**Product**
A motor-driven linear module: a carriage that moves a load along a straight guide on a machine base.

**Who needs it, and why**
- Builders of small assembly and test machines want a ready-made axis instead of aligning their own.
- They buy from our dealers, who also swap motors.
- 600 a year.

**What it must do**
- Carry 30 kg lying flat, its centre of mass up to 50 mm above the carriage and 50 mm to one side.
- Stroke of at least 450 mm, at 250 mm/s and 5 m/s².
- 340 N continuous thrust, for 5,000 km.
- Play at the carriage of at most 0.02 mm.
- Survive running into either end at full speed and rated thrust, with no metal contact.

**What it must fit**
- Machine seat: ground, 60 mm wide and 600 mm long, to be filled. Twelve M5 threads in two rows 30 mm apart, at 100 mm pitch, the first 50 mm from the end. Bolted from above, without dismantling.
- Tool plates: four M5 screws, 30 mm along by 23 mm across.
- Customers' standard servo: 100 W, 200 V, no brake; 0.32 N m rated, 0.95 peak, 3,000 rpm. 40 mm square, 82.4 mm long; shaft 8 x 25 mm, bearing 88 N sideways; 30 mm pilot, two M4 screws on a 46 mm circle; sockets on one side.

**Limits**
- 740 mm long, 130 mm wide, 55 mm high, 6 kg with motor.
- Dry indoor use, light dust, 0 to 40 °C.
- Greased at one point.
- Motor exchanged without disturbing the guide.

**Cost**
- At most €700 to make, motor included.

**Our means**
- A machine shop with assembly benches. Regular suppliers of castings, forgings, extrusions, drawn profiles, sheet metal, mouldings, rubber, springs, gears, bearings, screws, heat treatment, grinding and plating.

# The design

## One motor turn must be 5 mm

Two targets fix the ratio before any layout exists.

- Speed: 3,000 rpm is 50 turns a second, so 250 mm/s needs at least 5 mm a turn.
- Thrust: with 85% assumed efficiency, 2π x 0.32 x 0.85 / 340 N allows at most 5.03 mm a turn.

So it is 5 mm, which gives 342 N rated. Peak torque gives 1,015 N, and I size the thrust path for that. Accelerating 30 kg and a 0.35 kg carriage takes 30.35 x 5 = 152 N, leaving 190 N for spinning parts and work.

The load weighs 294 N. Set 50 mm aside on ball rows whose 45° lines of contact cross at points 32.9 mm apart, it puts 147 + 447 = 594 N on one side and lifts the other with 300 N. The guide must therefore hold down as well as carry.

## Fitting guide, screw and motor on a 60 mm seat

| Choice | Taken | Alternative, and why it loses |
|---|---|---|
| Guide | Steel U-rail, with the carriage inside it | Two miniature guides on a base: 20 mm blocks leave only 20 mm of the 60, too little for a 12 mm screw's nut, about 24 mm across |
| Drive | Ball screw | Belt along the rail: an 18-tooth, 3 mm pulley (radius 8.6 mm) gives only 0.32 / 0.0086 = 37 N, so it needs a gearbox |
| Motor | Folded back beside the rail | In line: 600 of rail, 11 at the far end, about 67 of bearing and coupling and 82 of motor make 760 mm, over the 740 allowed |
| Ratio | 10 mm lead, 2:1 belt | 5 mm lead, 1:1: twice the screw turns, so half the life unless the nut gets a second ball circuit |

The nut bears an estimated 3 kN. At 342 N that is (3,000 / 342)³ = 675 million turns: 6,750 km with a 10 mm lead, but 3,370 km with 5 mm. The target is 5,000 km.

## A rail that is frame and guideway

The rail is 600 x 60 x 22 mm, with a 40 mm channel and a 6.5 mm floor. Two rows of 3 mm balls on each side bear at 45°: the lower rows carry, the upper hold down. A side bears roughly 5 kN by estimate, against 594 N.

The M5 heads sink 4.2 mm into the floor and end 7.3 mm above the base. The carriage passes at 8 mm. A key reaches every screw from above, between screw shaft and wall, once the carriage is moved aside.

One block 51 mm long is enough. Braking a mass 60 mm above the screw gives 30 x 5 x 0.06 = 9 N m, or about 265 N over two thirds of the block. The same mass 50 mm aside adds 7.5 N m of yaw, or about 220 N sideways.

## Carriage and nut in one block

A separate nut would need a housing, screws and alignment. Cutting its groove into the block removes all three, which serves the cost aim. The nut is lapped after hardening, and tracks and table are then ground from its axis.

The screw axis is 23 mm up. Below the nut there is then room for the ball return tube, its clamp and the heads of the base screws. Above it, 2.2 mm of steel remains over the groove. The motor on the same height clears the base by 2 mm, at its encoder cover.

Pointed-arch grooves and balls picked by size take out the play. The guide's balls are picked for light preload.

## Bringing torque round the corner

Pulleys of 20 and 40 teeth carry a 9 mm wide 3GT belt. The motor sits on a steel plate that slides in a recess. A jack screw sets 40 N in each run, and four screws clamp the plate. The motor shaft then carries 80 N of its 88.

This is tight. Peak torque pulls 0.95 / 0.00955 = 99 N, which empties the slack run and exceeds the shaft's limit. So the servo's full peak can't be used. A cap at 0.75 N m would give 800 N of thrust, but leave under 1 N in the slack run. It must be lower, by the tension's tolerance, and buyers must agree to it; the model has no cap yet.

## One end held, one end free

A pair of 8 x 22 x 7 mm angular contact bearings takes thrust both ways at the drive end. Thrust away from the rail acts 22.5 mm above the housing's lower edge, while its M4 screws sit only 4.5 and 13 mm above it. The upper two then take 1,015 x 22.5 / 29.1 = 785 N each. Thrust the other way goes through the bearing retainer to four M3 screws, 254 N each.

At the far end, a 626 bearing can slide 1 mm toward its lip and 3 mm away from it. A screw 40 K warmer than the rail grows 600 x 11.5e-6 x 40 = 0.28 mm.

At 1,500 rpm the screw is well below its first whirling speed, about 4,900 rpm for a 9.8 mm core over 612 mm.

Two bumpers at each end meet the carriage over steel sleeves in its end caps, meant to keep the blow off the plastic. The bumpers' rims press outside the sleeves, though, so the bending of the 1 mm wiper plate between them must still be worked out.

## What each piece is made of

| Piece | Material | Process |
|---|---|---|
| Rail | Steel C45 | Drawn U-profile, milled, tracks induction hardened, ground |
| Carriage block | 16MnCr5 | Milled, grooved, case hardened, lapped, ground |
| End caps, return guides | Acetal | Injection moulded |
| Cap sleeves | Stainless 303 | Turned |
| Wipers; side seals | Nitrile rubber | Compression moulded; cut from sheet |
| Wiper plates, tube clamp | Stainless 304 | Laser cut |
| Ball retainers | Stainless 304 | Laser cut, bent |
| Return tube halves | Stainless 420 | Bent, milled, hardened |
| Bearing housing, far plate, pulley plate, belt housing, cover | Aluminium 6061-T6 | Milled, anodised |
| Bearing retainer | Steel C45 | Milled |
| Collars, lock nut | Steel C45 | Turned; collars ground |
| Motor plate | Steel S235 | Laser cut, bored, tapped, zinc plated |
| Bumpers | TPU | Injection moulded |

Cost decides against a die-cast belt housing. A €20,000 die over three years adds €11 to each, and the casting still needs machining. The end caps are different: at 1,200 a year, moulding gives ball turns, grease grooves and bore in one shot.

Bought: ground screw shaft (class C5, ends machined), balls, bearings, pulleys, belt, servo, grease nipple and fasteners.

## Cables

Nothing electrical travels. Power and encoder cables plug into the motor's outward side. The drive keeps the travel limits from the absolute encoder.

## Assembly and service

1. Fit caps, wipers and guide balls to the block. Turn in the screw, then fill the nut and its return tube.
2. Slide carriage and screw into the rail's drive end, where lead-ins take balls and rubber.
3. Fit the bearing housing loosely on dowels with 0.06 mm play. The carriage, run to that end, centres it before the screws are tightened. Treat the far plate likewise.
4. Add pulley plate, motor, belt, belt housing and cover.

To change a motor, remove the belt housing, loosen the four clamping screws, take out the jack screw, lift off the belt and remove the four screws. Its pulley leaves through the window, and the guide stays closed. One nipple feeds all four ball rows and the nut.

## Check against the brief

| Target | Verdict |
|---|---|
| 30 kg, 50 mm up and aside | Met: 594 N, and under 500 N more when braking, on a side that bears about 5 kN |
| Stroke 450 mm | Met: 510 mm between bumpers, less the drive's margins |
| 250 mm/s; 5 m/s² | Met: at rated motor speed; 152 N of 342 |
| 340 N continuous | To be tested: 342 N rests on 85% efficiency |
| 5,000 km | To be tested: 6,750 km for the nut, by estimate; guide, bearings and belt still need their sums |
| Play 0.02 mm | To be tested: depends on lapping, ball selection and the belt's tooth clearance |
| End impact | To be tested: bumpers give an estimated 2.4 of 6 mm |
| Seat, screws from above, tool pattern, servo | Met, except the servo's peak torque, which stays open as above |
| 740 x 130 x 55 mm | Met without the cables' plugs: 664 x 116 x 45.5. Plugs have 19 mm beyond the sockets; their length is to be checked |
| 6 kg | Met: 5.0 kg, estimated |
| Dry, light dust, 0 to 40 °C | Screw growth met; seals to be tested |
| One grease point; motor exchange | Met |
| 600 a year | Not shown: needs the drawn profile's minimum lot, and the hours for lapping and assembly |
| €700 | Not costed, which must be done before release; served by the one-piece carriage and nut, and by milling instead of a casting die |

Weak spots:

- The end supports stand up to 12.5 mm above the table, and the motor 10.3 mm. A tool plate that overhangs them needs a riser; whether buyers have room for one is an open question.
- The rail is open on top; wipers and side seals protect only the carriage.
- The machine seat should be flat within 0.02 mm, since the rail follows it. The brief says only "ground", so buyers must be asked.
- Without a brake, the module must lie flat.

design.py (build123d, millimetres) builds the pieces and their assembly, and ends with product, the parts list, where each made piece names the folder of its shop programs. Its other words: bodies: what moves as one, the first standing still; joins: how the copies of a body hold; joints: a tree, each at 0 in the pose drawn; flexible: thin and springy; stops: copies that meet at the end of a range; couples: gears, screws, belts and cables; cables: drawn only; order: each copy with the way it comes from, and how far; show: about six seconds of the product at work; stands: false if it is held, hung or bolted down; mounted: what a wall, door or bench holds; in_place: wound, tied or threaded where it sits; carries: the load of its use; yearly: how many are made in a year; spec: the ratings, loads, sizes and flows of such a product; drives: what moves each axis; tools: tool points with their payload. Part 1 of 2:

FILE: design.py
"""Steel-based linear module, size 60: a 600 mm U-rail, one block that is carriage and ball nut, and a servo folded back beside the rail."""
import functools
import math
from bisect import bisect
from itertools import accumulate

from build123d import *

# x runs along the rail from its drive end, z up from its underside; the motor lies at -y.
AXIS_Z = 23  # screw and motor
SIDES = (-1, 1)
LEAD_IN = 0.5
PITCH = {2.5: 0.45, 3: 0.5, 4: 0.7, 5: 0.8}  # ISO 261 coarse
CLEAR = {2.5: 2.9, 3: 3.4, 4: 4.5, 5: 5.5}  # ISO 273 medium

# Rail
RAIL_L, RAIL_W, RAIL_H = 600, 60, 22
CHANNEL_W, FLOOR_T, FLOOR_R = 40, 6.5, 1
RAIL_TOP_C, RAIL_FOOT_C, RAIL_EDGE_C = 1.3, 1, 0.3
BAND_Z, BAND_DEPTH = (8.7, 17.5), 0.4
DATUM_Z, DATUM_DEPTH = 16.3, 0.4  # V-groove that marks the datum side
HOLE_FIRST, HOLE_PITCH, HOLE_COUNT = 50, 100, 6
HOLE_X = [HOLE_FIRST + k * HOLE_PITCH for k in range(HOLE_COUNT)]
SIDE_HOLE_M, SIDE_HOLE_Z, SIDE_HOLE_DEPTH = 2.5, 14.2, 4  # for a sensor rail
BASE_M, BASE_ROWS, BASE_SINK_D, BASE_SINK = 5, 30, 9.5, 4.2  # for ISO 4762 M5 screws
END_M, END_Y, END_Z, END_DEPTH = 4, 26, (5, 13.5), 9.5
END_HOLES = [(s * END_Y, z) for s in SIDES for z in END_Z]
DOWEL_D, DOWEL_L, DOWEL_SEAT_D, DOWEL_IN, DOWEL_ROOM = 3, 8, 2.98, 4.5, 1  # ISO 8734, pressed into the rail
DOWEL_DEPTH = DOWEL_L - DOWEL_IN + DOWEL_ROOM  # blind in the end supports, so that the dowels are captive
DOWEL_PILOT, DOWEL_HOLE_D = (2.8, DOWEL_DEPTH + 1), 3.06  # the play lets the carriage centre each support before it is screwed tight
DOWEL_HOLES = [(s * 15, 3.5) for s in SIDES]

# Guide: two ball rows a side; the lower rows carry the load, the upper ones hold the block down
GUIDE_BALL, LOOP_BALLS = 3, 39  # picked in steps of 2 microns for a light preload
RACE_R, CONTACT_ANGLE = 1.58, 45
ROW_Y, ROW_Z = 19.7, (11.5, 18)
ROW_MID = sum(ROW_Z) / 2
# Each track's centre lies beyond the ball's on the line of contact, so the ball touches rail and block on that line only
RACE_SHIFT = Vector(RACE_R - GUIDE_BALL / 2, 0).rotate(Axis.Z, CONTACT_ANGLE)
RAIL_TRACKS, BLOCK_TRACKS = ([(s * (ROW_Y + way * RACE_SHIFT.X), z + way * t * RACE_SHIFT.Y) for s in SIDES for t, z in zip(SIDES, ROW_Z)] for way in SIDES)
RAMP, RAMP_L = 0.15, 1.5  # the tracks widen at both ends of the block, and at the rail's drive end
RELIEF_Y = 22.3  # the rail's wall is relieved between the rows
TURN_R, RETURN_D, MOUTH_C = 3, 3.3, 0.2
TURN_Y, RETURN_Y = ROW_Y - TURN_R, ROW_Y - 2 * TURN_R

# Ball screw, left hand: a bought shaft with a ground groove, in a nut that is part of the block
# The nut's groove is lapped after hardening instead of ground
SCREW_D, LEAD = 12, 10
ARCH_R, ARCH_RISE, ARCH_SHIFT = 1.4, 0.15, 0.1  # gothic arch: each ball bears on four flanks at 48 degrees
GROOVE_TOP_X = 2.5  # the groove crosses the top here, and at each lead from here
NUT_BALL, NUT_BALLS, BALL_PATH_R = 2.4, 61, 6.16  # picked by size until the play is gone
NUT_BORE, NUT_TURNS, NUT_X = 12.6, 2.5, -5
GROOVE_PATH_R, NUT_PATH_R = BALL_PATH_R + ARCH_RISE, BALL_PATH_R - ARCH_RISE  # to the centres of the flanks' arcs
LEAD_ANGLE = math.degrees(math.atan(LEAD / (2 * math.pi * BALL_PATH_R)))

# Carriage
BLOCK_L, BLOCK_W, BLOCK_Z0, BLOCK_TOP = 51, 38.8, 8, 33
TABLE_W, TABLE_Z, NECK_W = 37.4, 29, 36.6
TABLE_RELIEF_W, TABLE_RELIEF = 12, 0.4
TABLE_M, TABLE_PITCH, TABLE_DEPTH = 5, (30, 23), 8
SEAL_T, SEAL_Y, SEAL_Z = 1.5, (16.7, 22.5), RAIL_H - 0.1  # the side seals press on the rail's top
CAP_L, CAP_TOP, CAP_SHOULDER, CAP_C, CAP_BORE, DRAFT = 9.2, 31.5, 21, 0.7, 13, 1
CAP_M, CAP_DEPTH, PIN_TAPER = 2.5, 6, 0.15
CAP_HOLES = [(s * 10.2, ROW_MID) for s in SIDES]
# Two steel sleeves, pressed through each cap, pilot it in the block and take its screws' force
SLEEVE_D, SLEEVE_BORE, SLEEVE_IN, SLEEVE_OUT, SLEEVE_C = 3.97, 2.7, 2, 0.8, 0.2  # into the block; out of the cap, which sets the wiper's squeeze
SLEEVE_SEAT_D, SLEEVE_GRIP_D, SLEEVE_CORE_D = 4, 3.91, 3.5  # in the block; in the cap, as reamed and as moulded
SLEEVE_L = SLEEVE_IN + CAP_L + SLEEVE_OUT
SCOOP_GAP = 0.15  # the scoop fills the rail's relief, so that the turn's outer wall begins at the block, tangent to the ball row
GUIDE_R, GUIDE_L, GUIDE_PLAY, GUIDE_C = 1.9, 10.6, 0.05, 0.2  # inner return guide
GATE_ROOM_R, GATE_ROOM = 1.3, 0.5  # at both ends of its seat, for what is left of its gate
PEG_D, PEG_HOLE_D, PEG_TOP = 1.6, 1.5, 4  # its peg is pressed into the cap
GREASE_W, GREASE_DEPTH, GREASE_RING_R, GREASE_FORK, GREASE_COLLAR_D = 1.2, 1, 8.9, (7.4, 11), 5.4
NIPPLE_M, NIPPLE_Z, NIPPLE_THREAD, PLUG_L, GREASE_D = 4, 26.3, 10, 10, 3.3
# pockets that core the cap out from behind: y, z, width, height, depth
PAIRED_POCKETS = [(9.2, 10.3, 3, 2.2, 6.8), (9.2, 19.3, 3, 2.2, 6.8), (16.1, ROW_MID, 4.6, 2.2, 3.8), (15.2, 10.2, 5.6, 2.2, 3), (15, 19.2, 5.4, 2.2, 3)]
CAP_POCKETS = [(0, 12.2, 13, 5, 7), (-12.2, 25.8, 8.8, 8, 6.8), (7.9, 28.6, 4.2, 2.6, 6.8), (9.1, 23.9, 2.4, 4.4, 6.8), (14, 22.1, 5, 2.2, 6.3),
               *[(s * y, *rest) for s in SIDES for y, *rest in PAIRED_POCKETS]]
WIPER_T, WIPER_TOP, WIPER_PLATE_T, WIPER_HOLE_D = 0.9, 31, 1, 4  # the sleeves centre the wiper
RAIL_WIPE, SCREW_WIPE, WIPER_LIP_T, WIPER_BEVEL, WIPER_TONGUE_R = 0.25, 0.05, 0.25, 1.2, 5  # thin lips press on rail and screw, and a tongue rides in the groove
WIPER_PLATE_BORE, WIPER_EAR = 14, (42, 4.3)  # the plate stands back, so that the lips can bend
STRIP_T, STRIP_W, STRIP_NECK_W, STRIP_Y, STRIP_R, STRIP_HOOK_Y, STRIP_PLAY = 0.6, 5.4, 2.4, 21.3, 0.6, 16.2, 0.1  # ball retainer
# The nut's return tube is in two like halves, which meet under the clamp; each leg lies on the tangent to the balls' helix
TUBE_D, TUBE_WALL, TUBE_R, TUBE_Z, TUBE_GAP = 3.7, 0.5, 5.6, 11.6, 0.06
TUBE_Y = BALL_PATH_R - 0.1  # the leg's outer wall carries on from the bottom of the nut's groove
TONGUE_TIP, TONGUE_ROOT, TONGUE_ROOT_R = (2.3, 0.6), (4.4, 2), 0.6  # way from the leg's end, and width
TONGUE_LAND, TONGUE_BEVEL, TONGUE_CUT = 0.15, 1.3, 0.1  # the tip's thickness, the length of its bevel, and how far past its axis the leg is cut open
TUBE_HOLE_D, TUBE_SEAT_D, TUBE_SLOT_W, TUBE_SLOT_R = 3.75, 4, 5, 0.5
TUBE_ROOMS = [(10.5, 15.3, 15), (14.4, 14.9, 17.3)]  # for the bends: from and to along the slot, and roof
CLAMP_SIZE, CLAMP_T, CLAMP_R, CLAMP_M, CLAMP_Y, CLAMP_DEPTH = (14, 20), 1, 2.5, 2.5, 7.3, 5
CLAMP_Z = TUBE_Z - TUBE_D / 2
CLAMP_GAP = 0.15  # to its pocket's floor, so that the clamp presses both halves of the tube into their seat
CLAMP_FLOOR = CLAMP_Z + CLAMP_GAP
CARRIAGE_L = BLOCK_L + 2 * (CAP_L + SLEEVE_OUT + WIPER_PLATE_T)

# End supports
SUPPORT_Z, SUPPORT_R, SUPPORT_C = (0.5, 43), 3, 0.6
NOTCH_Y, NOTCH_Z, NOTCH_R = 21.3, 18.3, 4.2  # room for the screw heads
FAR_T, FAR_FOOT = 11, 6
FAR_BEARING, FAR_LIP, FAR_LIP_D, FAR_FLOAT = (6, 19, 6), 1, 13, 1  # 626
HOUSING_T, HOUSING_FOOT = 15, 8.5
LIP_T, LIP_TOP = 3.3, 45.5
PAIR_BEARING = (8, 22, 7)  # 708 A
SPIGOT_D, SPIGOT_PLAY, SPIGOT_L, SHOULDER_D = 30, 0.04, 4.5, 18.5
RETAINER_SIZE, RETAINER_T, RETAINER_R, RETAINER_BORE, RETAINER_RECESS = (39, 32), 5, 3, 12.6, 0.5
RETAINER_NOSE, NOSE_D, SMALL_C = HOUSING_T - 2 * PAIR_BEARING[2], PAIR_BEARING[1] - 0.2, 0.3
RETAINER_GAP = 0.7  # to the housing, so that the screws clamp the bearings whatever their width
RETAINER_M, RETAINER_DEPTH, RETAINER_SINK_W, RETAINER_SINK = 3, 8.5, 6.2, 1.8  # the heads lie under the face
RETAINER_HOLES = [(s * 6.5, AXIS_Z + t * 13) for s in SIDES for t in SIDES]
NIPPLE_ROOM_D, NIPPLE_SINK = 5.5, (7.5, 2)
BUMPER_D, BUMPER_L, BUMPER_NECK, BUMPER_BARB, BARB_ROOM_D = 12, 6, (3, 2.8), (4, 1.5), 4.5
BUMPER_HOLLOW = (6, 3.5)  # goes over a cap screw's head, so that the blow passes through the sleeve into the block
BUMPER_HOLES = [(s * 10.6, 14.5) for s in SIDES]
HOME_X = RETAINER_T + BUMPER_L + CARRIAGE_L / 2  # the carriage's middle, against the drive end's bumpers
STROKE = RAIL_L - BUMPER_L - CARRIAGE_L / 2 - HOME_X

# Screw ends, machined by the shaft's maker
COLLAR_D, COLLAR_L, COLLAR_BORE = 11.8, 5, 8.02
SHOULDER_X = COLLAR_L - RETAINER_NOSE
LOCK_X = -HOUSING_T - COLLAR_L
LOCK_D, LOCK_T, LOCK_FLATS, LOCK_PITCH, LOCK_SET_M, LOCK_SET_L = 16, 8, 14, 1, 3, 4
THREAD_X, THREAD_RELIEF_D, THREAD_RELIEF_W = (-28.5, -19.5), 6.7, 1.6  # M8 x 1
JOURNAL_X = THREAD_X[1] + THREAD_RELIEF_W
SEAT_D, SEAT_END_X, FLAT_L, FLAT_DEPTH = 6, -48, 9, 0.5
GROOVE_END_X, STEP_D = RAIL_L + 0.5, 8.5
FAR_JOURNAL_D = FAR_BEARING[0] + 0.005  # k5
FAR_BEARING_X = RAIL_L + FAR_LIP + FAR_FLOAT
CLIP_X = FAR_BEARING_X + FAR_BEARING[2]
CLIP_T, CLIP_GROOVE_D, CLIP_GROOVE_W = 0.7, 5.7, 0.8  # DIN 471 6 x 0.7
SHAFT_END_X = RAIL_L + 10
CENTRE_HOLE_D = 2

# Belt drive, 3GT: 20 and 40 teeth make one motor turn 5 mm of travel
# The motor's peak torque pulls 100 N on a belt that bears 180; 40 N of tension a run put 80 N on the motor's shaft, which bears 88.
BELT_PITCH, BELT_W, BELT_TEETH, SCREW_TEETH, MOTOR_TEETH = 3, 9, 67, 40, 20
BELT_BACK, BELT_LAND, BELT_TOOTH = 0.8, 0.38, [(0.35, 1.15), (0.65, 0.94), (0.88, 0.55), (1.1, 0)]
CENTRES, TENSION_TRAVEL = 54.7, (-1, 2.5)  # slid right in, the motor gives the belt 5 mm of slack; only its own pulley has flanges
PULLEY_FACE, PULLEY_FLANGE_T, PULLEY_HUB_D, PULLEY_HUB_L, PULLEY_SET_M = 10.3, 1.2, 18, 7.5, 4
PULLEY_L = PULLEY_HUB_L + 2 * PULLEY_FLANGE_T + PULLEY_FACE
BELT_X = THREAD_X[0] - PULLEY_FLANGE_T - PULLEY_FACE / 2
CASE_Y, CASE_H, CASE_L, CASE_R = (-86, 30), 45, 35, 3
CASE_MID = sum(CASE_Y) / 2
CASE_W = CASE_Y[1] - CASE_Y[0]
CASE_ROOM, CASE_ROOM_R, PULLEY_ROOM_D, SKIRT_T = (96, 40), 4.5, 41.6, 1.2
RELIEF, RELIEF_L, RELIEF_ROUND = 8, 19.5, 1.4
CASE_M = 3
CASE_HOLES = [(CASE_MID + s * (CASE_W - RELIEF) / 2, AXIS_Z + t * (CASE_H - RELIEF) / 2) for s in SIDES for t in SIDES]
COVER_T, COVER_C, COVER_M, COVER_DEPTH, COVER_SINK_D = 3, 1, 3, 6.5, 6.8
COVER_HOLES = [(CASE_MID + s * (CASE_W + CASE_ROOM[0]) / 4, AXIS_Z + t * 8) for s in SIDES for t in SIDES]
PLATE_T, PLATE_PLAY, PLATE_R = 9, 0.1, 2.2  # pulley plate
PLATE_M, PLATE_SINK_D, PLATE_SINK, PLATE_DEPTH = 4, 8, 4.2, 9.5
PLATE_HOLES = [(s * 17.5, AXIS_Z + t * 12) for s in SIDES for t in SIDES]
PLATE_DOWEL, PLATE_DOWEL_D = (-26, 38.5), 3.03  # clocks the plate on its spigot
# The motor plate slides in a recess of the pulley plate; a jack screw draws it outward, and four screws clamp it
MOTOR_PLATE_T, MOTOR_PLATE_H, MOTOR_PLATE_Y, MOTOR_PLATE_R, MOTOR_PLATE_BORE = 6, 39.4, (-21.5, 19.7), 4, 30.04
RECESS, RECESS_PLAY, RECESS_R, WINDOW_W = 5.8, 0.15, 3.5, 24
SLIDE_M, SLIDE_HOLES = 3, [(s * 10, t * 16.2) for s in SIDES for t in SIDES]
JACK_M, JACK_Y, JACK_NOTCH_W, JACK_NOTCH_R = 3, -81, 11, 2.5
JACK_X = MOTOR_PLATE_T / 2 - RECESS  # from the pulley plate's face
MOTOR_X = MOTOR_PLATE_T - RECESS - HOUSING_T  # the motor's flange clears the pulley plate

# Servo motor, 100 W, 40 mm flange; lengths are from its mounting face
MOTOR_W, MOTOR_R, MOTOR_FLANGE, MOTOR_SEAMS, MOTOR_L = 40, 2.5, 5, (48, 56.5), 82.4
MOTOR_PILOT, MOTOR_PCD, MOTOR_M, MOTOR_SHAFT = (30, 2.5), 46, 4, (8, 25)
MOTOR_HOLE = MOTOR_PCD / 2 * math.cos(math.radians(45))
MOTOR_HOLES = [(-MOTOR_HOLE, MOTOR_HOLE), (MOTOR_HOLE, -MOTOR_HOLE)]
SCALLOPS = [(MOTOR_FLANGE, 12.3, 15), (MOTOR_SEAMS[0], 12.3, 18.2), (MOTOR_SEAMS[0] + 2, 12.5, 18.2), (MOTOR_SEAMS[1], 13.6, 15.4), (MOTOR_L, 13.6, 15.4)]  # place, floor, ledge
LEDGE, MOTOR_SPOT = 0.4, (8.4, 2.2)  # the screws' seats are spot-faced into the scallops
BRACKET_STEP, BRACKET_H = 49.3, 40.6
POWER_PAD, POWER_SOCKET = (30, 48, -20, 7.3), (39.9, -6.6, 7.2, 15)
ENCODER_PAD = [(59, -8.9), (MOTOR_L, -8.9), (MOTOR_L, 16.3), (80, 16.3), (80, 17), (77, 17), (71.3, 18.3), (59, 18.3)]
ENCODER_SOCKET, ENCODER_SOCKET_TURN = (70.9, 4.7, 13.8, 18.6), -8.7
PAD_H, SOCKET_DEPTH = 6, 4.5
ENCODER_Z, ENCODER_RELIEF, ENCODER_RIB, ENCODER_SEAT = (-21, 20.3), (53.8, 13.4), (61, 63.5), 79
STATOR_D, STATOR_X, ROTOR_D, MOTOR_BEARING = 34, (14, 40), 18, (8, 19, 6)
MOTOR_BEARING_X, ENCODER_ROOM_D, DISC_X, BOARD_X = (1, 48.5), 31, 62, 66

MIN, MAX = (Align.CENTER, Align.CENTER, Align.MIN), (Align.CENTER, Align.CENTER, Align.MAX)


def facing(way, points):
    """Places on a face that looks that way."""
    return Locations(*[Plane(origin=p, z_dir=way) for p in points])


def end_face(x, way, holes):
    """Places (y, z) on a face across the rail."""
    return facing((way, 0, 0), [(x, y, z) for y, z in holes])


def hole(d, depth, lead_in=0):
    Cylinder(d / 2, depth, align=MAX, mode=Mode.SUBTRACT)
    if lead_in:
        Cone(d / 2, d / 2 + lead_in, lead_in, align=MAX, mode=Mode.SUBTRACT)


def drilled_depth(m, depth):
    return round(depth + 2 * PITCH[m], 1)


def tapped(m, depth):
    hole(m, depth)
    hole(m - PITCH[m], drilled_depth(m, depth))


def both_sides(half):
    """An outline from its half at +y, given from the bottom up."""
    return half + [(-y, z) for y, z in reversed(half)]


def ball_groove(radius, start, turns):
    """A left-hand groove about z, one solid a turn; it starts on +x."""
    with BuildPart() as turn:
        with BuildLine() as path:
            Helix(LEAD, LEAD, radius, lefthand=True)
        with BuildSketch(Plane.XZ):
            with Locations((radius, -ARCH_SHIFT)):
                Circle(ARCH_R)
            with Locations((radius, ARCH_SHIFT)):
                Circle(ARCH_R, mode=Mode.INTERSECT)
        sweep(path=path.line, is_frenet=True)
    return [Pos(0, 0, start + k * LEAD) * turn.part for k in range(turns)]


def track_ramps(x, way, tracks):
    """Widens the ball tracks toward an end face."""
    with end_face(x, way, tracks):
        Cone(RACE_R, RACE_R + RAMP, RAMP_L, align=MAX, mode=Mode.SUBTRACT)


def along_screw(x):
    """z along the screw's axis, x upward."""
    return Plane(origin=(x, 0, AXIS_Z), x_dir=(0, 0, 1), z_dir=(1, 0, 0)).location


# ---------------------------------------------------------------- rail and screw

def make_rail():
    y = RAIL_W / 2
    with BuildPart() as rail:
        with BuildSketch(Plane.YZ):
            Polygon(*both_sides([(y - RAIL_FOOT_C, 0), (y, RAIL_FOOT_C), (y, BAND_Z[0]), (y - BAND_DEPTH, BAND_Z[0] + BAND_DEPTH), (y - BAND_DEPTH, BAND_Z[1] - BAND_DEPTH),
                                 (y, BAND_Z[1]), (y, RAIL_H - RAIL_TOP_C), (y - RAIL_TOP_C, RAIL_H)]), align=None)
            with Locations((0, FLOOR_T)):
                RectangleRounded(CHANNEL_W, RAIL_H, FLOOR_R, align=(Align.CENTER, Align.MIN), mode=Mode.SUBTRACT)
            with Locations((0, ROW_MID)):
                Rectangle(2 * RELIEF_Y, ROW_Z[1] - ROW_Z[0], mode=Mode.SUBTRACT)
            with Locations(*RAIL_TRACKS):
                Circle(RACE_R, mode=Mode.SUBTRACT)
            with Locations((y - BAND_DEPTH, DATUM_Z)):
                RegularPolygon(DATUM_DEPTH, 4, mode=Mode.SUBTRACT)
            with Locations(*[(s * CHANNEL_W / 2, RAIL_H) for s in SIDES]):
                RegularPolygon(RAIL_EDGE_C, 4, mode=Mode.SUBTRACT)
        extrude(amount=RAIL_L)
        track_ramps(0, -1, RAIL_TRACKS)
        for wall, (low, high) in ((CHANNEL_W / 2, (FLOOR_T + FLOOR_R, RAIL_H)), (RELIEF_Y, ROW_Z)):  # the carriage enters here: lead-ins for its wipers
            with BuildSketch(Plane.XY.offset(low)):
                with Locations(*[(0, s * wall) for s in SIDES]):
                    RegularPolygon(LEAD_IN, 4)
            extrude(amount=high - low, mode=Mode.SUBTRACT)
        with BuildSketch(Plane.XZ):  # and for its side seals
            with Locations((0, RAIL_H)):
                RegularPolygon(LEAD_IN, 4)
        extrude(amount=y, both=True, mode=Mode.SUBTRACT)
        with Locations(*[(x, s * BASE_ROWS / 2, FLOOR_T + FLOOR_R) for x in HOLE_X for s in SIDES]):
            hole(CLEAR[BASE_M], FLOOR_T + FLOOR_R)
            hole(BASE_SINK_D, BASE_SINK + FLOOR_R)
        for s in SIDES:
            with facing((0, s, 0), [(x, s * (y - BAND_DEPTH), SIDE_HOLE_Z) for x in HOLE_X]):
                tapped(SIDE_HOLE_M, SIDE_HOLE_DEPTH)
        for x, way in ((0, -1), (RAIL_L, 1)):
            with end_face(x, way, END_HOLES):
                tapped(END_M, END_DEPTH)
            with end_face(x, way, DOWEL_HOLES):
                hole(DOWEL_SEAT_D, DOWEL_IN + DOWEL_ROOM)
    return rail.part


def shaft_profile():
    """Radius and place of each corner of the screw shaft, from the drive end."""
    c, seat, journal, top, step, far = LEAD_IN, SEAT_D / 2, PAIR_BEARING[0] / 2, SCREW_D / 2, STEP_D / 2, FAR_JOURNAL_D / 2
    return [(seat - c, SEAT_END_X), (seat, SEAT_END_X + c), (seat, THREAD_X[0]), (journal - c, THREAD_X[0]), (journal, THREAD_X[0] + c), (journal, THREAD_X[1]),
            (THREAD_RELIEF_D / 2, THREAD_X[1]), (THREAD_RELIEF_D / 2, JOURNAL_X), (journal, JOURNAL_X), (journal, SHOULDER_X),
            (top, SHOULDER_X), (top, GROOVE_END_X), (step, GROOVE_END_X), (step, FAR_BEARING_X), (far, FAR_BEARING_X), (far, CLIP_X),
            (CLIP_GROOVE_D / 2, CLIP_X), (CLIP_GROOVE_D / 2, CLIP_X + CLIP_GROOVE_W), (far, CLIP_X + CLIP_GROOVE_W), (far, SHAFT_END_X - c), (far - c, SHAFT_END_X)]


def make_screw_shaft():
    centre = CENTRE_HOLE_D / 2 / math.tan(math.radians(30))
    with BuildPart() as shaft:
        with BuildSketch(Plane.XZ):
            Polygon((0, SEAT_END_X + centre), (CENTRE_HOLE_D / 2, SEAT_END_X), *shaft_profile(), (CENTRE_HOLE_D / 2, SHAFT_END_X), (0, SHAFT_END_X - centre), align=None)
        revolve(axis=Axis.Z)
        with Locations((SEAT_D / 2 - FLAT_DEPTH, 0, SEAT_END_X)):  # flat for the pulley's set screw
            Box(SEAT_D, SEAT_D, FLAT_L, align=(Align.MIN, Align.CENTER, Align.MIN), mode=Mode.SUBTRACT)
        add(ball_groove(GROOVE_PATH_R, GROOVE_TOP_X - LEAD, RAIL_L // LEAD + 2), mode=Mode.SUBTRACT)
    return shaft.part


def make_collar():
    with BuildPart() as collar:
        Cylinder(COLLAR_D / 2, COLLAR_L, align=MIN)
        Cylinder(COLLAR_BORE / 2, COLLAR_L, align=MIN, mode=Mode.SUBTRACT)
        chamfer(collar.edges().filter_by(GeomType.CIRCLE), SMALL_C)
    return collar.part


def make_lock_nut():
    with BuildPart() as nut:
        Cylinder(LOCK_D / 2, LOCK_T, align=MIN)
        chamfer(nut.edges().filter_by(GeomType.CIRCLE), LEAD_IN)
        Box(LOCK_D, LOCK_FLATS, LOCK_T, align=MIN, mode=Mode.INTERSECT)
        Cylinder(PAIR_BEARING[0] / 2, LOCK_T, align=MIN, mode=Mode.SUBTRACT)
        with facing((1, 0, 0), [(LOCK_D / 2, 0, LOCK_T / 2)]):
            hole(LOCK_SET_M, LOCK_D / 2)
    return nut.part


# ---------------------------------------------------------------- carriage

LEG_WAY = Vector(0, 0, -1).rotate(Axis.Y, -LEAD_ANGLE)  # of the leg at +x, away from the nut's groove
LEG_END = Vector(NUT_TURNS * LEAD / 2, TUBE_Y, AXIS_Z)  # from the nut's middle
LEG_L = (TUBE_Z - AXIS_Z) / LEG_WAY.Z  # to the corner that the bend cuts
TUBE_CORNER = LEG_END + LEG_WAY * LEG_L
TUBE_WAY = Vector(TUBE_CORNER.X, TUBE_CORNER.Y).normalized()
TUBE_ANGLE, TUBE_RUN = math.degrees(math.atan2(TUBE_WAY.Y, TUBE_WAY.X)), math.hypot(TUBE_CORNER.X, TUBE_CORNER.Y)
LEG_PLANE = Plane(origin=LEG_END, x_dir=LEG_WAY.cross(Vector(0, 1, 0)), z_dir=-LEG_WAY)
TUBE_PLACES = [Location((NUT_X, 0, 0), turn) * LEG_PLANE.location for turn in (180, 0)]
CLAMP_HOLES = [(NUT_X, s * CLAMP_Y) for s in SIDES]
TABLE_HOLES = [(s * TABLE_PITCH[0] / 2, t * TABLE_PITCH[1] / 2) for s in SIDES for t in SIDES]
RETURN_HOLES = [(s * RETURN_Y, z) for s in SIDES for z in ROW_Z]
CLAMP_ROOM = 0.3


def tube_room(start, end, roof):
    """A length of the return tube's slot in the block's underside, with round corners for the quench."""
    with BuildPart() as room:
        with BuildSketch(Plane.XY.offset(BLOCK_Z0)):
            with Locations(Vector(NUT_X, 0) + TUBE_WAY * (start + end) / 2):
                SlotCenterToCenter(abs(end - start), TUBE_SLOT_W, rotation=TUBE_ANGLE)
        extrude(amount=roof - BLOCK_Z0)
        fillet(room.edges().group_by(Axis.Z)[-1], TUBE_SLOT_R)
    return room.part


def make_carriage_block():
    c, low, neck, table = LEAD_IN, BLOCK_W / 2, NECK_W / 2, TABLE_W / 2
    with BuildPart() as block:
        with BuildSketch(Plane.YZ):
            Polygon(*both_sides([(low - c, BLOCK_Z0), (low, BLOCK_Z0 + c), (low, SEAL_Z), (SEAL_Y[0], SEAL_Z), (SEAL_Y[0], SEAL_Z + SEAL_T), (neck, SEAL_Z + SEAL_T),
                                 (neck, TABLE_Z), (table, TABLE_Z), (table, BLOCK_TOP - c), (table - c, BLOCK_TOP),
                                 (TABLE_RELIEF_W / 2, BLOCK_TOP), (TABLE_RELIEF_W / 2, BLOCK_TOP - TABLE_RELIEF)]), align=None)
            with Locations(*BLOCK_TRACKS):
                Circle(RACE_R, mode=Mode.SUBTRACT)
            with Locations(*RETURN_HOLES):
                Circle(RETURN_D / 2, mode=Mode.SUBTRACT)
            with Locations((0, AXIS_Z)):
                Circle(NUT_BORE / 2, mode=Mode.SUBTRACT)
        extrude(amount=BLOCK_L / 2, both=True)
        add([along_screw(NUT_X) * turn for turn in ball_groove(NUT_PATH_R, -3 * LEAD, 7)], mode=Mode.SUBTRACT)
        with Locations(*[(x, y, BLOCK_TOP) for x, y in TABLE_HOLES]):
            tapped(TABLE_M, TABLE_DEPTH)
        for s in SIDES:
            track_ramps(s * BLOCK_L / 2, s, BLOCK_TRACKS)
            with end_face(s * BLOCK_L / 2, s, RETURN_HOLES):
                Cone(RETURN_D / 2, RETURN_D / 2 + MOUTH_C, MOUTH_C, align=MAX, mode=Mode.SUBTRACT)
            with end_face(s * BLOCK_L / 2, s, CAP_HOLES):
                tapped(CAP_M, CAP_DEPTH)
                hole(SLEEVE_SEAT_D, SLEEVE_IN, MOUTH_C)
        add(tube_room(-TUBE_RUN, TUBE_RUN, TUBE_Z), mode=Mode.SUBTRACT)
        with facing(TUBE_WAY, [(NUT_X, 0, CLAMP_Z + TUBE_D - TUBE_SEAT_D / 2)]):  # a round seat lines up the two halves
            Cylinder(TUBE_SEAT_D / 2, 2 * TUBE_ROOMS[0][0], mode=Mode.SUBTRACT)
        for start, end, roof in TUBE_ROOMS:
            add([tube_room(s * start, s * end, roof) for s in SIDES], mode=Mode.SUBTRACT)
        with Locations(*TUBE_PLACES):
            hole(TUBE_HOLE_D, 2 * LEG_L)
        with BuildSketch(Plane.XY.offset(BLOCK_Z0)):  # the clamp's pocket
            with Locations((NUT_X, 0)):
                RectangleRounded(CLAMP_SIZE[0] + 2 * CLAMP_ROOM, CLAMP_SIZE[1] + 2 * CLAMP_ROOM, CLAMP_R)
        extrude(amount=CLAMP_FLOOR - BLOCK_Z0, mode=Mode.SUBTRACT)
        with facing((0, 0, -1), [(x, y, CLAMP_FLOOR) for x, y in CLAMP_HOLES]):
            tapped(CLAMP_M, CLAMP_DEPTH)
    return block.part


def tube_line():
    """The middle line of one half of the return tube; its leg ends at the origin and runs down z, with the screw at -y."""
    joint = Vector(0, 0, TUBE_Z) + TUBE_WAY * TUBE_GAP / 2
    with BuildLine() as line:
        FilletPolyline(*[LEG_PLANE.to_local_coords(p) for p in (LEG_END, TUBE_CORNER, joint)], radius=TUBE_R)
    return line.wire()


def tongue_cut():
    """What is cut from the leg on the screw's side; it leaves a tapered tongue that dips into the screw's groove."""
    (tip, tip_w), (root, root_w) = TONGUE_TIP, TONGUE_ROOT
    with BuildSketch() as cut:
        Polygon(*both_sides([(tip_w / 2, -tip), (root_w / 2, -root), (TUBE_D, -root), (TUBE_D, TUBE_D)]), align=None)
        fillet([v for v in cut.vertices().group_by(Axis.Y)[0] if abs(v.X) < TUBE_D / 2], TONGUE_ROOT_R)
    return cut.sketch


def make_return_tube():
    tip, land = TONGUE_TIP[0], TUBE_D / 2 - TUBE_WALL + TONGUE_LAND
    with BuildPart() as tube:
        with BuildSketch():
            Circle(TUBE_D / 2)
            Circle(TUBE_D / 2 - TUBE_WALL, mode=Mode.SUBTRACT)
        sweep(path=tube_line())
        extrude(Plane.XZ.offset(-TONGUE_CUT) * tongue_cut(), amount=TUBE_D, dir=(0, -1, 0), mode=Mode.SUBTRACT)
        with BuildSketch(Plane.YZ):  # the tongue's back is bevelled to clear the groove's bottom
            Polygon((-land, -tip), (-TUBE_D, -tip), (-TUBE_D, -tip - TONGUE_BEVEL), (-TUBE_D / 2, -tip - TONGUE_BEVEL), align=None)
        extrude(amount=TUBE_D / 2, both=True, mode=Mode.SUBTRACT)
    return tube.part


def clamp_outline():
    with BuildSketch() as outline:
        RectangleRounded(*CLAMP_SIZE, CLAMP_R)
        with Locations(*[(0, s * CLAMP_Y) for s in SIDES]):
            Circle(CLEAR[CLAMP_M] / 2, mode=Mode.SUBTRACT)
    return outline.sketch


def make_tube_clamp():
    with BuildPart() as clamp:
        extrude(clamp_outline(), amount=CLAMP_T)
    return clamp.part


def cap_outline():
    """The cap seen along the rail. Each side has a scoop between its two ball rows, with a groove for the ball retainer."""
    low, neck, scoop, groove = BLOCK_W / 2, NECK_W / 2, RELIEF_Y - SCOOP_GAP, STRIP_NECK_W / 2 + STRIP_PLAY
    bottom, top = ROW_Z[0] + SCOOP_GAP, ROW_Z[1] - SCOOP_GAP
    with BuildSketch() as outline:
        Polygon(*both_sides([(low - CAP_C, BLOCK_Z0), (low, BLOCK_Z0 + CAP_C), (low, bottom), (scoop, bottom), (scoop, ROW_MID - groove), (STRIP_Y, ROW_MID - groove),
                             (STRIP_Y, ROW_MID + groove), (scoop, ROW_MID + groove), (scoop, top), (low, top),
                             (low, CAP_SHOULDER), (neck, CAP_SHOULDER + low - neck), (neck, CAP_TOP - CAP_C), (neck - CAP_C, CAP_TOP)]), align=None)
    return outline.sketch


def cap_blank():
    """The end cap's outer shape; it lies on the block with z = 0, and y is up."""
    with BuildPart() as blank:
        extrude(cap_outline(), amount=CAP_L, taper=DRAFT)
    return blank.part


def grease_ways():
    """From the nipple round under the bore, where the way forks into three of like length: left rows, right rows, and the nut."""
    axis = Vector(0, AXIS_Z)
    feed = Vector(RETURN_Y, NIPPLE_Z) - axis
    start, angle = feed.normalized() * GREASE_RING_R, math.degrees(math.atan2(feed.Y, feed.X))
    end, fork = Vector(-start.X, start.Y), (0, GREASE_FORK[1])
    runs = [(axis + feed, axis + start), (axis + end, axis + end * (SCREW_D / 2 / GREASE_RING_R)), ((0, AXIS_Z - GREASE_RING_R), fork)]
    for s, sleeve in zip(SIDES, CAP_HOLES):
        knee = (s * GREASE_FORK[0], GREASE_FORK[1])
        runs += [(fork, knee), (knee, sleeve)]
    with BuildSketch() as ways:
        SlotArc(CenterArc(axis, GREASE_RING_R, angle, -180 - 2 * angle, mode=Mode.PRIVATE), GREASE_W)
        for a, b in runs:
            SlotCenterPoint((Vector(a) + Vector(b)) / 2, b, GREASE_W)
        with Locations(*CAP_HOLES):  # round each sleeve, and from midway between the rows to both
            Circle(GREASE_COLLAR_D / 2)
        with Locations(*[(s * (RETURN_Y - GREASE_W + TURN_Y) / 2, ROW_MID) for s in SIDES]):
            Rectangle(TURN_R + GREASE_W, ROW_Z[1] - ROW_Z[0])
    return ways.sketch


def cap_front_hollows():
    """What is sunk into the cap from the block's side: ball turns, seats of the return guides, grease ways."""
    with BuildPart() as hollows:
        for s in SIDES:
            upright = Axis((s * TURN_Y, 0, 0), (0, 1, 0))
            with BuildSketch():
                with Locations(*[(s * TURN_Y, z) for z in ROW_Z]):
                    SlotCenterToCenter(2 * TURN_R, RETURN_D)
                with Locations((s * TURN_Y, ROW_MID)):
                    Rectangle(2 * (GUIDE_R + GUIDE_PLAY), GUIDE_L + 2 * GUIDE_PLAY)
                    Rectangle(2 * GATE_ROOM_R, GUIDE_L + 2 * (GUIDE_PLAY + GATE_ROOM))
                split(bisect_by=Plane.YZ.offset(s * TURN_Y))
            revolve(axis=upright)
            with Locations((s * TURN_Y, ROW_MID, 0)):
                Cylinder(PEG_HOLE_D / 2, PEG_TOP + LEAD_IN, align=MIN)
        extrude(grease_ways(), amount=GREASE_DEPTH)
        split(bisect_by=Plane.XY)
    return hollows.part


def cap_back_hollows():
    """What is sunk into the cap from the wiper's side: bore, holes, pockets, and the beds of the ball retainers."""
    with BuildPart() as hollows:
        with BuildSketch(Plane.XY.offset(CAP_L)):
            with Locations((0, AXIS_Z)):
                Circle(CAP_BORE / 2)
        extrude(amount=-CAP_L, taper=DRAFT)
        for d, places in ((SLEEVE_CORE_D, CAP_HOLES), (GREASE_D, [(RETURN_Y, NIPPLE_Z)])):
            with Locations(*places):
                Cone(d / 2 - PIN_TAPER, d / 2, CAP_L, align=MIN)
        for y, z, w, h, depth in CAP_POCKETS:
            with BuildSketch(Plane.XY.offset(CAP_L)):
                with Locations((y, z)):
                    RectangleRounded(w, h, 1)
            extrude(amount=-depth, taper=DRAFT)
        bed = CAP_L - STRIP_T
        for s in SIDES:
            with BuildSketch(Plane.XZ.offset(-ROW_MID)):
                Polygon(*[(s * y, x) for y, x in [(STRIP_HOOK_Y, CAP_L), (STRIP_HOOK_Y, bed), (STRIP_Y - STRIP_R, bed), (STRIP_Y, bed - STRIP_R), (STRIP_Y, CAP_L)]][::s], align=None)
            extrude(amount=STRIP_NECK_W / 2 + STRIP_PLAY, both=True)
    return hollows.part


def make_end_cap():
    with BuildPart() as cap:
        add(cap_blank())
        add(cap_front_hollows(), mode=Mode.SUBTRACT)
        add(cap_back_hollows(), mode=Mode.SUBTRACT)
        with Locations((RETURN_Y, NIPPLE_Z, CAP_L)):
            hole(NIPPLE_M, CAP_L)
        with Locations(*[(y, z, CAP_L) for y, z in CAP_HOLES]):
            hole(SLEEVE_GRIP_D, CAP_L)
    return cap.part


def make_cap_sleeve():
    with BuildPart() as sleeve:
        Cylinder(SLEEVE_D / 2, SLEEVE_L, align=MIN)
        chamfer(sleeve.edges().filter_by(GeomType.CIRCLE), SLEEVE_C)
        Cylinder(SLEEVE_BORE / 2, SLEEVE_L, align=MIN, mode=Mode.SUBTRACT)
    return sleeve.part


def make_return_guide():
    with BuildPart() as guide:
        with BuildSketch() as section:
            Rectangle(GUIDE_R, GUIDE_L, align=(Align.MIN, Align.CENTER))
            chamfer(section.vertices().group_by(Axis.X)[-1], GUIDE_C)
            with Locations(*[(TURN_R, z - ROW_MID) for z in ROW_Z]):
                Circle(RETURN_D / 2, mode=Mode.SUBTRACT)
        revolve(axis=Axis.Y)
        split(bisect_by=Plane.XY)
        Cylinder(PEG_D / 2, PEG_TOP, align=MIN)
        chamfer(guide.faces().sort_by(Axis.Z)[-1].edges(), GUIDE_C)
    return guide.part


def wiper_outline():
    """The wiper's body and its plate, with an ear over each ball retainer's hook."""
    with BuildSketch() as outline:
        with Locations((0, BLOCK_Z0)):
            Rectangle(NECK_W, WIPER_TOP - BLOCK_Z0, align=(Align.CENTER, Align.MIN))
        chamfer(outline.vertices().group_by(Axis.Y)[-1], CAP_C)
        with Locations((0, ROW_MID)):
            RectangleRounded(*WIPER_EAR, 1)
        with Locations((RETURN_Y, NIPPLE_Z)):
            Circle(CLEAR[NIPPLE_M] / 2, mode=Mode.SUBTRACT)
    return outline.sketch


def lip_section(edge, root):
    """From the middle out to a lip's edge; the lip is bevelled on the cap's side, and its root lies inward (-1) or outward (1) of the edge."""
    with BuildSketch(Plane.XZ) as section:
        Polygon((0, 0), (edge + root * WIPER_BEVEL, 0), (edge, WIPER_T - WIPER_LIP_T), (edge, WIPER_T), (0, WIPER_T), align=None)
    return section.sketch


def make_wiper():
    """One shape serves both ends, where the screw's groove lies at the same angle from the top."""
    turn = 360 * (BLOCK_L / 2 + CAP_L + WIPER_T - WIPER_LIP_T / 2 - NUT_X) / LEAD
    with BuildPart() as bore:
        revolve(lip_section(SCREW_D / 2 - SCREW_WIPE, 1), Axis.Z)
        extrude(Pos(-SCREW_D, 0) * lip_section(SCREW_D + WIPER_TONGUE_R, 1), amount=SCREW_D, both=True, mode=Mode.INTERSECT)
    with BuildPart() as track_lip:
        revolve(lip_section(RACE_R + RAIL_WIPE, -1), Axis.Z)
    with BuildPart() as wiper:
        for wall, (low, high) in ((CHANNEL_W / 2, (BLOCK_Z0, RAIL_H)), (RELIEF_Y, ROW_Z)):
            extrude(Pos(0, low) * lip_section(wall + RAIL_WIPE, -1), amount=high - low, dir=(0, 1, 0))
        mirror(about=Plane.YZ)
        with Locations(*RAIL_TRACKS):
            add(track_lip.part)
        extrude(wiper_outline(), amount=WIPER_T)
        with Locations(Location((0, AXIS_Z), 90 - turn)):
            add(bore.part, mode=Mode.SUBTRACT)
        with Locations(*CAP_HOLES):
            Cylinder(WIPER_HOLE_D / 2, WIPER_T, align=MIN, mode=Mode.SUBTRACT)
    return wiper.part


def wiper_plate_outline():
    with BuildSketch() as outline:
        add(wiper_outline())
        with Locations((0, AXIS_Z)):
            Circle(WIPER_PLATE_BORE / 2, mode=Mode.SUBTRACT)
        with Locations(*CAP_HOLES):
            Circle(CLEAR[CAP_M] / 2, mode=Mode.SUBTRACT)
    return outline.sketch


def make_wiper_plate():
    with BuildPart() as plate:
        extrude(wiper_plate_outline(), amount=WIPER_PLATE_T)
    return plate.part


def make_side_seal():
    with BuildPart() as seal:
        Box(BLOCK_L, SEAL_Y[1] - SEAL_Y[0], SEAL_T, align=MIN)
    return seal.part


STRIP_L = BLOCK_L + 2 * CAP_L
STRIP_HOOK = STRIP_Y + STRIP_T - STRIP_HOOK_Y


def strip_outline(length):
    """The ball retainer is wide along the block, and necked where it lies in the scoops."""
    with BuildSketch() as outline:
        Rectangle(length, STRIP_NECK_W)
        RectangleRounded(BLOCK_L - 4 * STRIP_PLAY, STRIP_W, STRIP_R)
    return outline.sketch


def make_ball_retainer():
    with BuildPart() as strip:
        with BuildSketch(Plane.XZ) as section:
            Rectangle(STRIP_L, STRIP_HOOK, align=(Align.CENTER, Align.MIN))
            fillet(section.vertices().group_by(Axis.Y)[0], STRIP_R + STRIP_T)
            with Locations((0, STRIP_T)):
                RectangleRounded(STRIP_L - 2 * STRIP_T, 2 * STRIP_HOOK, STRIP_R, align=(Align.CENTER, Align.MIN), mode=Mode.SUBTRACT)
        extrude(amount=STRIP_W / 2, both=True)
        extrude(strip_outline(STRIP_L), amount=STRIP_HOOK, mode=Mode.INTERSECT)
    return strip.part


def spread(points, count):
    """Places round a closed line, each as far from the next."""
    points = points + points[:1]
    run = [0, *accumulate((b - a).length for a, b in zip(points, points[1:]))]
    steps = [1] * count
    for _ in range(4):
        spots = [(bisect(run, s := k * run[-1] / sum(steps)) - 1, s) for k in [0, *accumulate(steps[:-1])]]
        out = [points[i] + (points[i + 1] - points[i]) * ((s - run[i]) / (run[i + 1] - run[i])) for i, s in spots]
        steps = [step / (b - a).length for step, a, b in zip(steps, out, out[1:] + out[:1])]
    return out


def turn_points(end, step):
    """The balls' way through one end cap, from the track to the return hole."""
    return [Vector(end * (BLOCK_L / 2 + TURN_R * math.sin(a)), TURN_Y + TURN_R * math.cos(a)) for a in map(math.radians, range(0, 181, step))]


@functools.cache
def guide_balls():
    """Centres of the guide balls on the carriage, loop by loop."""
    loop = spread(turn_points(1, 5) + turn_points(-1, 5)[::-1], LOOP_BALLS)
    return [Vector(p.X, s * p.Y, z) for s in SIDES for z in ROW_Z for p in loop]


@functools.cache
def tube_points(half):
    """The balls' way through one half of the return tube, from its tongue to the joint."""
    line = TUBE_PLACES[half] * tube_line()
    return [line @ (k / 20) for k in range(2, 21)]


@functools.cache
def nut_balls():
    """Centres of the nut's balls on the carriage: through the groove toward +x, and back through the tube."""
    end = round(NUT_TURNS * 180)
    helix = [Vector(NUT_X + LEAD * a / 360, BALL_PATH_R * math.sin(math.radians(a)), AXIS_Z + BALL_PATH_R * math.cos(math.radians(a))) for a in range(-end, end + 1, 4)]
    return spread(tube_points(0)[-2::-1] + helix + tube_points(1), NUT_BALLS)


# ---------------------------------------------------------------- end supports

def support_outline(top=SUPPORT_Z[1]):
    with BuildSketch() as outline:
        with Locations((0, SUPPORT_Z[0])):
            Rectangle(RAIL_W, top - SUPPORT_Z[0], align=(Align.CENTER, Align.MIN))
        fillet(outline.vertices().group_by(Axis.Y)[0], SUPPORT_R)
        chamfer(outline.vertices().group_by(Axis.Y)[-1], SUPPORT_C)
    return outline.sketch


def screw_notches():
    with BuildSketch() as notches:
        with Locations(*[(s * (NOTCH_Y + RAIL_W / 4), NOTCH_Z) for s in SIDES]):
            RectangleRounded(RAIL_W / 2, 2 * NOTCH_Z, NOTCH_R, align=(Align.CENTER, Align.MAX))
    return notches.sketch


def make_far_plate():
    with BuildPart() as plate:
        extrude(Plane.YZ * support_outline(), amount=FAR_T)
        extrude(Plane.YZ.offset(FAR_FOOT) * screw_notches(), amount=FAR_T, mode=Mode.SUBTRACT)
        chamfer(plate.faces().sort_by(Axis.X)[-1].edges(), LEAD_IN)
        with end_face(FAR_T, 1, [(0, AXIS_Z)]):
            hole(FAR_BEARING[1], FAR_T - FAR_LIP, LEAD_IN)
            hole(FAR_LIP_D, FAR_T)
        with end_face(0, -1, END_HOLES):
            hole(CLEAR[END_M], FAR_FOOT)
        with end_face(0, -1, DOWEL_HOLES):
            hole(DOWEL_HOLE_D, DOWEL_DEPTH, SMALL_C)
            hole(*DOWEL_PILOT)
        with end_face(FAR_T, 1, BUMPER_HOLES):
            hole(BUMPER_NECK[0], FAR_T)
            hole(BARB_ROOM_D, FAR_T - BUMPER_NECK[1])
    return plate.part


def make_bearing_housing():
    with BuildPart() as housing:
        extrude(Plane.YZ * support_outline(), amount=-HOUSING_T)
        extrude(Plane.YZ.offset(-HOUSING_T) * support_outline(LIP_TOP), amount=LIP_T)
        extrude(Plane.YZ.offset(-HOUSING_FOOT) * screw_notches(), amount=-HOUSING_T, mode=Mode.SUBTRACT)
        with end_face(-HOUSING_T, -1, [(0, AXIS_Z)]):
            Cylinder((SPIGOT_D - SPIGOT_PLAY) / 2, SPIGOT_L, align=MIN)
        chamfer(housing.faces().sort_by(Axis.X)[0].edges(), LEAD_IN)
        with end_face(0, 1, [(0, AXIS_Z)]):
            hole(PAIR_BEARING[1], HOUSING_T, LEAD_IN)
            hole(SHOULDER_D, HOUSING_T + SPIGOT_L)
        with end_face(0, 1, END_HOLES):
            hole(CLEAR[END_M], HOUSING_FOOT)
        with end_face(0, 1, DOWEL_HOLES):
            hole(DOWEL_HOLE_D, DOWEL_DEPTH, SMALL_C)
            hole(*DOWEL_PILOT)
        with end_face(0, 1, RETAINER_HOLES):
            tapped(RETAINER_M, RETAINER_DEPTH)
        with end_face(-HOUSING_T, -1, PLATE_HOLES):
            tapped(PLATE_M, PLATE_DEPTH)
        with end_face(-HOUSING_T, -1, [PLATE_DOWEL]):
            hole(DOWEL_SEAT_D, DOWEL_IN + DOWEL_ROOM, SMALL_C)
            hole(DOWEL_PILOT[0], DOWEL_IN + 2 * DOWEL_ROOM)
    return housing.part


def head_notches():
    """Room for the heads of the retainer's screws, open to its top and bottom edges."""
    with BuildSketch() as notches:
        for y, z in RETAINER_HOLES:
            SlotCenterPoint((y, z + math.copysign(RETAINER_SINK_W / 2, z - AXIS_Z)), (y, z), RETAINER_SINK_W)
    return notches.sketch

def make_bearing_retainer():
    with BuildPart() as retainer:
        with BuildSketch(Plane.YZ.offset(RETAINER_GAP)):
            with Locations((0, AXIS_Z)):
                RectangleRounded(*RETAINER_SIZE, RETAINER_R)
        extrude(amount=RETAINER_T - RETAINER_GAP)
        with end_face(RETAINER_GAP, -1, [(0, AXIS_Z)]):  # the nose bears on the outer ring
            Cylinder(NOSE_D / 2, RETAINER_NOSE + RETAINER_GAP, align=MIN)
        chamfer(retainer.faces().sort_by(Axis.X)[0].edges(), SMALL_C)
        with end_face(-RETAINER_NOSE, -1, [(0, AXIS_Z)]):
            hole(SHOULDER_D, RETAINER_RECESS)
            hole(RETAINER_BORE, RETAINER_T + RETAINER_NOSE)
        with end_face(RETAINER_T, 1, RETAINER_HOLES):
            hole(CLEAR[RETAINER_M], RETAINER_T)
        extrude(Plane.YZ.offset(RETAINER_T) * head_notches(), amount=-RETAINER_SINK, mode=Mode.SUBTRACT)
        with end_face(RETAINER_T, 1, [(-RETURN_Y, NIPPLE_Z)]):  # the nipple enters here when the bumpers give
            hole(NIPPLE_ROOM_D, RETAINER_T)
            hole(*NIPPLE_SINK)
        with end_face(RETAINER_GAP, -1, BUMPER_HOLES):
            hole(BUMPER_NECK[0], RETAINER_T)
            hole(BARB_ROOM_D, RETAINER_T - RETAINER_GAP - BUMPER_NECK[1])
    return retainer.part


def make_bumper():
    with BuildPart() as bumper:
        Cylinder(BUMPER_D / 2, BUMPER_L, align=MIN)
        fillet(bumper.edges().sort_by(Axis.Z)[-1], LEAD_IN)
        with Locations((0, 0, BUMPER_L)):
            Cone(BUMPER_HOLLOW[0] / 2 - PIN_TAPER, BUMPER_HOLLOW[0] / 2, BUMPER_HOLLOW[1], align=MAX, mode=Mode.SUBTRACT)
        Cylinder(BUMPER_NECK[0] / 2, BUMPER_NECK[1], align=MAX)
        with Locations((0, 0, -BUMPER_NECK[1])):
            Cone(BUMPER_NECK[0] / 2 - SMALL_C, BUMPER_BARB[0] / 2, BUMPER_BARB[1], align=MAX)
    return bumper.part


# ---------------------------------------------------------------- belt drive

def case_outline(relieved):
    """The belt housing seen along the rail, with or without the reliefs for its screws."""
    with BuildSketch() as outline:
        with Locations((CASE_MID, AXIS_Z)):
            if relieved:
                Rectangle(CASE_W, CASE_H)
                with GridLocations(CASE_W, CASE_H, 2, 2):
                    RectangleRounded(2 * RELIEF, 2 * RELIEF, RELIEF / 2, mode=Mode.SUBTRACT)
            else:
                RectangleRounded(CASE_W, CASE_H, CASE_R)
        if relieved:
            fillet([v for v in outline.vertices() if abs(v.X - CASE_MID) > CASE_W / 2 - 0.1 or abs(v.Y - AXIS_Z) > CASE_H / 2 - 0.1], RELIEF_ROUND)
    return outline.sketch


def make_belt_housing():
    with BuildPart() as case:
        extrude(Plane.YZ * case_outline(False), amount=RELIEF_L - CASE_L)
        extrude(Plane.YZ.offset(-CASE_L) * case_outline(True), amount=RELIEF_L)
        chamfer(case.faces().sort_by(Axis.X)[0].edges(), LEAD_IN)
        with BuildSketch(Plane.YZ):
            with Locations((CASE_MID, AXIS_Z)):
                RectangleRounded(*CASE_ROOM, CASE_ROOM_R)
            with Locations((0, AXIS_Z)):
                Circle(PULLEY_ROOM_D / 2)
        extrude(amount=-CASE_L, mode=Mode.SUBTRACT)
        with BuildSketch(Plane.YZ):  # the skirt goes over the pulley plate
            with Locations((CASE_MID, AXIS_Z)):
                RectangleRounded(CASE_W - 2 * SKIRT_T, CASE_H - 2 * SKIRT_T, PLATE_R)
        extrude(amount=-PLATE_T, mode=Mode.SUBTRACT)
        with end_face(RELIEF_L - CASE_L, -1, CASE_HOLES):
            hole(CLEAR[CASE_M], CASE_L - RELIEF_L)
        with end_face(-CASE_L, -1, COVER_HOLES):
            tapped(COVER_M, COVER_DEPTH)
    return case.part


def make_belt_cover():
    with BuildPart() as cover:
        extrude(Plane.YZ * case_outline(True), amount=-COVER_T)
        chamfer(cover.faces().sort_by(Axis.X)[0].edges(), COVER_C)
        with end_face(-COVER_T, -1, COVER_HOLES):
            hole(CLEAR[COVER_M], COVER_T, (COVER_SINK_D - CLEAR[COVER_M]) / 2)
    return cover.part


SLOT_L, SLOT_SHIFT = TENSION_TRAVEL[1] - TENSION_TRAVEL[0], sum(TENSION_TRAVEL) / 2
PLATE_SIZE = (CASE_W - 2 * (SKIRT_T + PLATE_PLAY), CASE_H - 2 * (SKIRT_T + PLATE_PLAY))
SLIDE_Y = SLOT_SHIFT - CENTRES  # the middle of the motor's travel
MOTOR_PLATE_W, MOTOR_PLATE_MID = MOTOR_PLATE_Y[1] - MOTOR_PLATE_Y[0], sum(MOTOR_PLATE_Y) / 2
RECESS_SIZE = (MOTOR_PLATE_W + SLOT_L + 2 * RECESS_PLAY, MOTOR_PLATE_H + 2 * RECESS_PLAY)


def make_pulley_plate():
    with BuildPart() as plate:
        with BuildSketch(Plane.YZ):
            with Locations((CASE_MID, AXIS_Z)):
                RectangleRounded(*PLATE_SIZE, PLATE_R)
            with Locations((SLIDE_Y, AXIS_Z)):  # the motor's pulley passes the window; the motor plate's screws move in the slots
                SlotCenterToCenter(SLOT_L, WINDOW_W, mode=Mode.SUBTRACT)
                with Locations(*SLIDE_HOLES):
                    SlotCenterToCenter(SLOT_L, CLEAR[SLIDE_M], mode=Mode.SUBTRACT)
        extrude(amount=-PLATE_T)
        with BuildSketch(Plane.YZ):
            with Locations((SLIDE_Y + MOTOR_PLATE_MID, AXIS_Z)):
                RectangleRounded(*RECESS_SIZE, RECESS_R)
            with Locations((JACK_Y, AXIS_Z)):  # room for the jack screw's head
                RectangleRounded(JACK_NOTCH_W, JACK_NOTCH_W, JACK_NOTCH_R, align=(Align.MAX, Align.CENTER))
        extrude(amount=-RECESS, mode=Mode.SUBTRACT)
        with facing((0, -1, 0), [(JACK_X, JACK_Y, AXIS_Z)]):
            hole(CLEAR[JACK_M], JACK_NOTCH_W)
        with end_face(0, 1, [(0, AXIS_Z)]):
            hole(SPIGOT_D, PLATE_T, LEAD_IN)
        with end_face(0, 1, [PLATE_DOWEL]):
            hole(PLATE_DOWEL_D, PLATE_T, SMALL_C)
        with end_face(-PLATE_T, -1, PLATE_HOLES):
            hole(CLEAR[PLATE_M], PLATE_T)
            hole(PLATE_SINK_D, PLATE_SINK)
        with end_face(-PLATE_T, -1, CASE_HOLES):
            hole(CASE_M, PLATE_T)
    return plate.part


def motor_plate_outline(bore):
    with BuildSketch() as outline:
        with Locations((MOTOR_PLATE_MID, 0)):
            RectangleRounded(MOTOR_PLATE_W, MOTOR_PLATE_H, MOTOR_PLATE_R)
        Circle(bore / 2, mode=Mode.SUBTRACT)
    return outline.sketch


def make_motor_plate():
    with BuildPart() as plate:
        extrude(motor_plate_outline(MOTOR_PLATE_BORE), amount=MOTOR_PLATE_T)
        chamfer(plate.faces().sort_by(Axis.Z)[-1].inner_wires()[0].edges(), LEAD_IN)
        for m, holes in ((MOTOR_M, MOTOR_HOLES), (SLIDE_M, SLIDE_HOLES)):
            with Locations(*[(y, z, MOTOR_PLATE_T) for y, z in holes]):
                hole(m, MOTOR_PLATE_T)
        with facing((-1, 0, 0), [(MOTOR_PLATE_Y[0], 0, MOTOR_PLATE_T / 2)]):
            hole(JACK_M, -MOTOR_PLATE_Y[0])
    return plate.part


SCREW_PITCH_R, MOTOR_PITCH_R = (n * BELT_PITCH / (2 * math.pi) for n in (SCREW_TEETH, MOTOR_TEETH))
BELT_LEAN = math.asin((SCREW_PITCH_R - MOTOR_PITCH_R) / CENTRES)
BELT_RUN = CENTRES * math.cos(BELT_LEAN)


def belt_point(s, h):
    """The point s along the belt from the top of the screw's pulley, h outside its pitch line; the motor lies at +x."""
    r1, r2, a = SCREW_PITCH_R, MOTOR_PITCH_R, BELT_LEAN
    if s < BELT_RUN:
        return (r1 + h) * math.sin(a) + s * math.cos(a), (r1 + h) * math.cos(a) - s * math.sin(a)
    s -= BELT_RUN
    if s < r2 * (math.pi - 2 * a):
        t = math.pi / 2 - a - s / r2
        return CENTRES + (r2 + h) * math.cos(t), (r2 + h) * math.sin(t)
    s -= r2 * (math.pi - 2 * a)
    if s < BELT_RUN:
        return CENTRES + (r2 + h) * math.sin(a) - s * math.cos(a), -(r2 + h) * math.cos(a) - s * math.sin(a)
    t = a - math.pi / 2 - (s - BELT_RUN) / r1
    return (r1 + h) * math.cos(t), (r1 + h) * math.sin(t)


def make_timing_belt():
    half = [(u, -BELT_LAND - depth) for u, depth in BELT_TOOTH]
    teeth = [belt_point((k + 0.5) * BELT_PITCH + u, h) for k in range(BELT_TEETH) for u, h in [(-u, h) for u, h in half[::-1]] + half]
    (x1, y1), (x2, y2) = belt_point(0, BELT_BACK), belt_point(BELT_RUN, BELT_BACK)
    with BuildPart() as belt:
        with BuildSketch():
            with BuildLine():
                Line((x1, y1), (x2, y2))
                ThreePointArc((x2, y2), (CENTRES + MOTOR_PITCH_R + BELT_BACK, 0), (x2, -y2))
                Line((x2, -y2), (x1, -y1))
                ThreePointArc((x1, -y1), (-SCREW_PITCH_R - BELT_BACK, 0), (x1, y1))
            make_face()
            Polygon(*teeth[::-1], align=None, mode=Mode.SUBTRACT)
        extrude(amount=BELT_W / 2, both=True)
    return belt.part
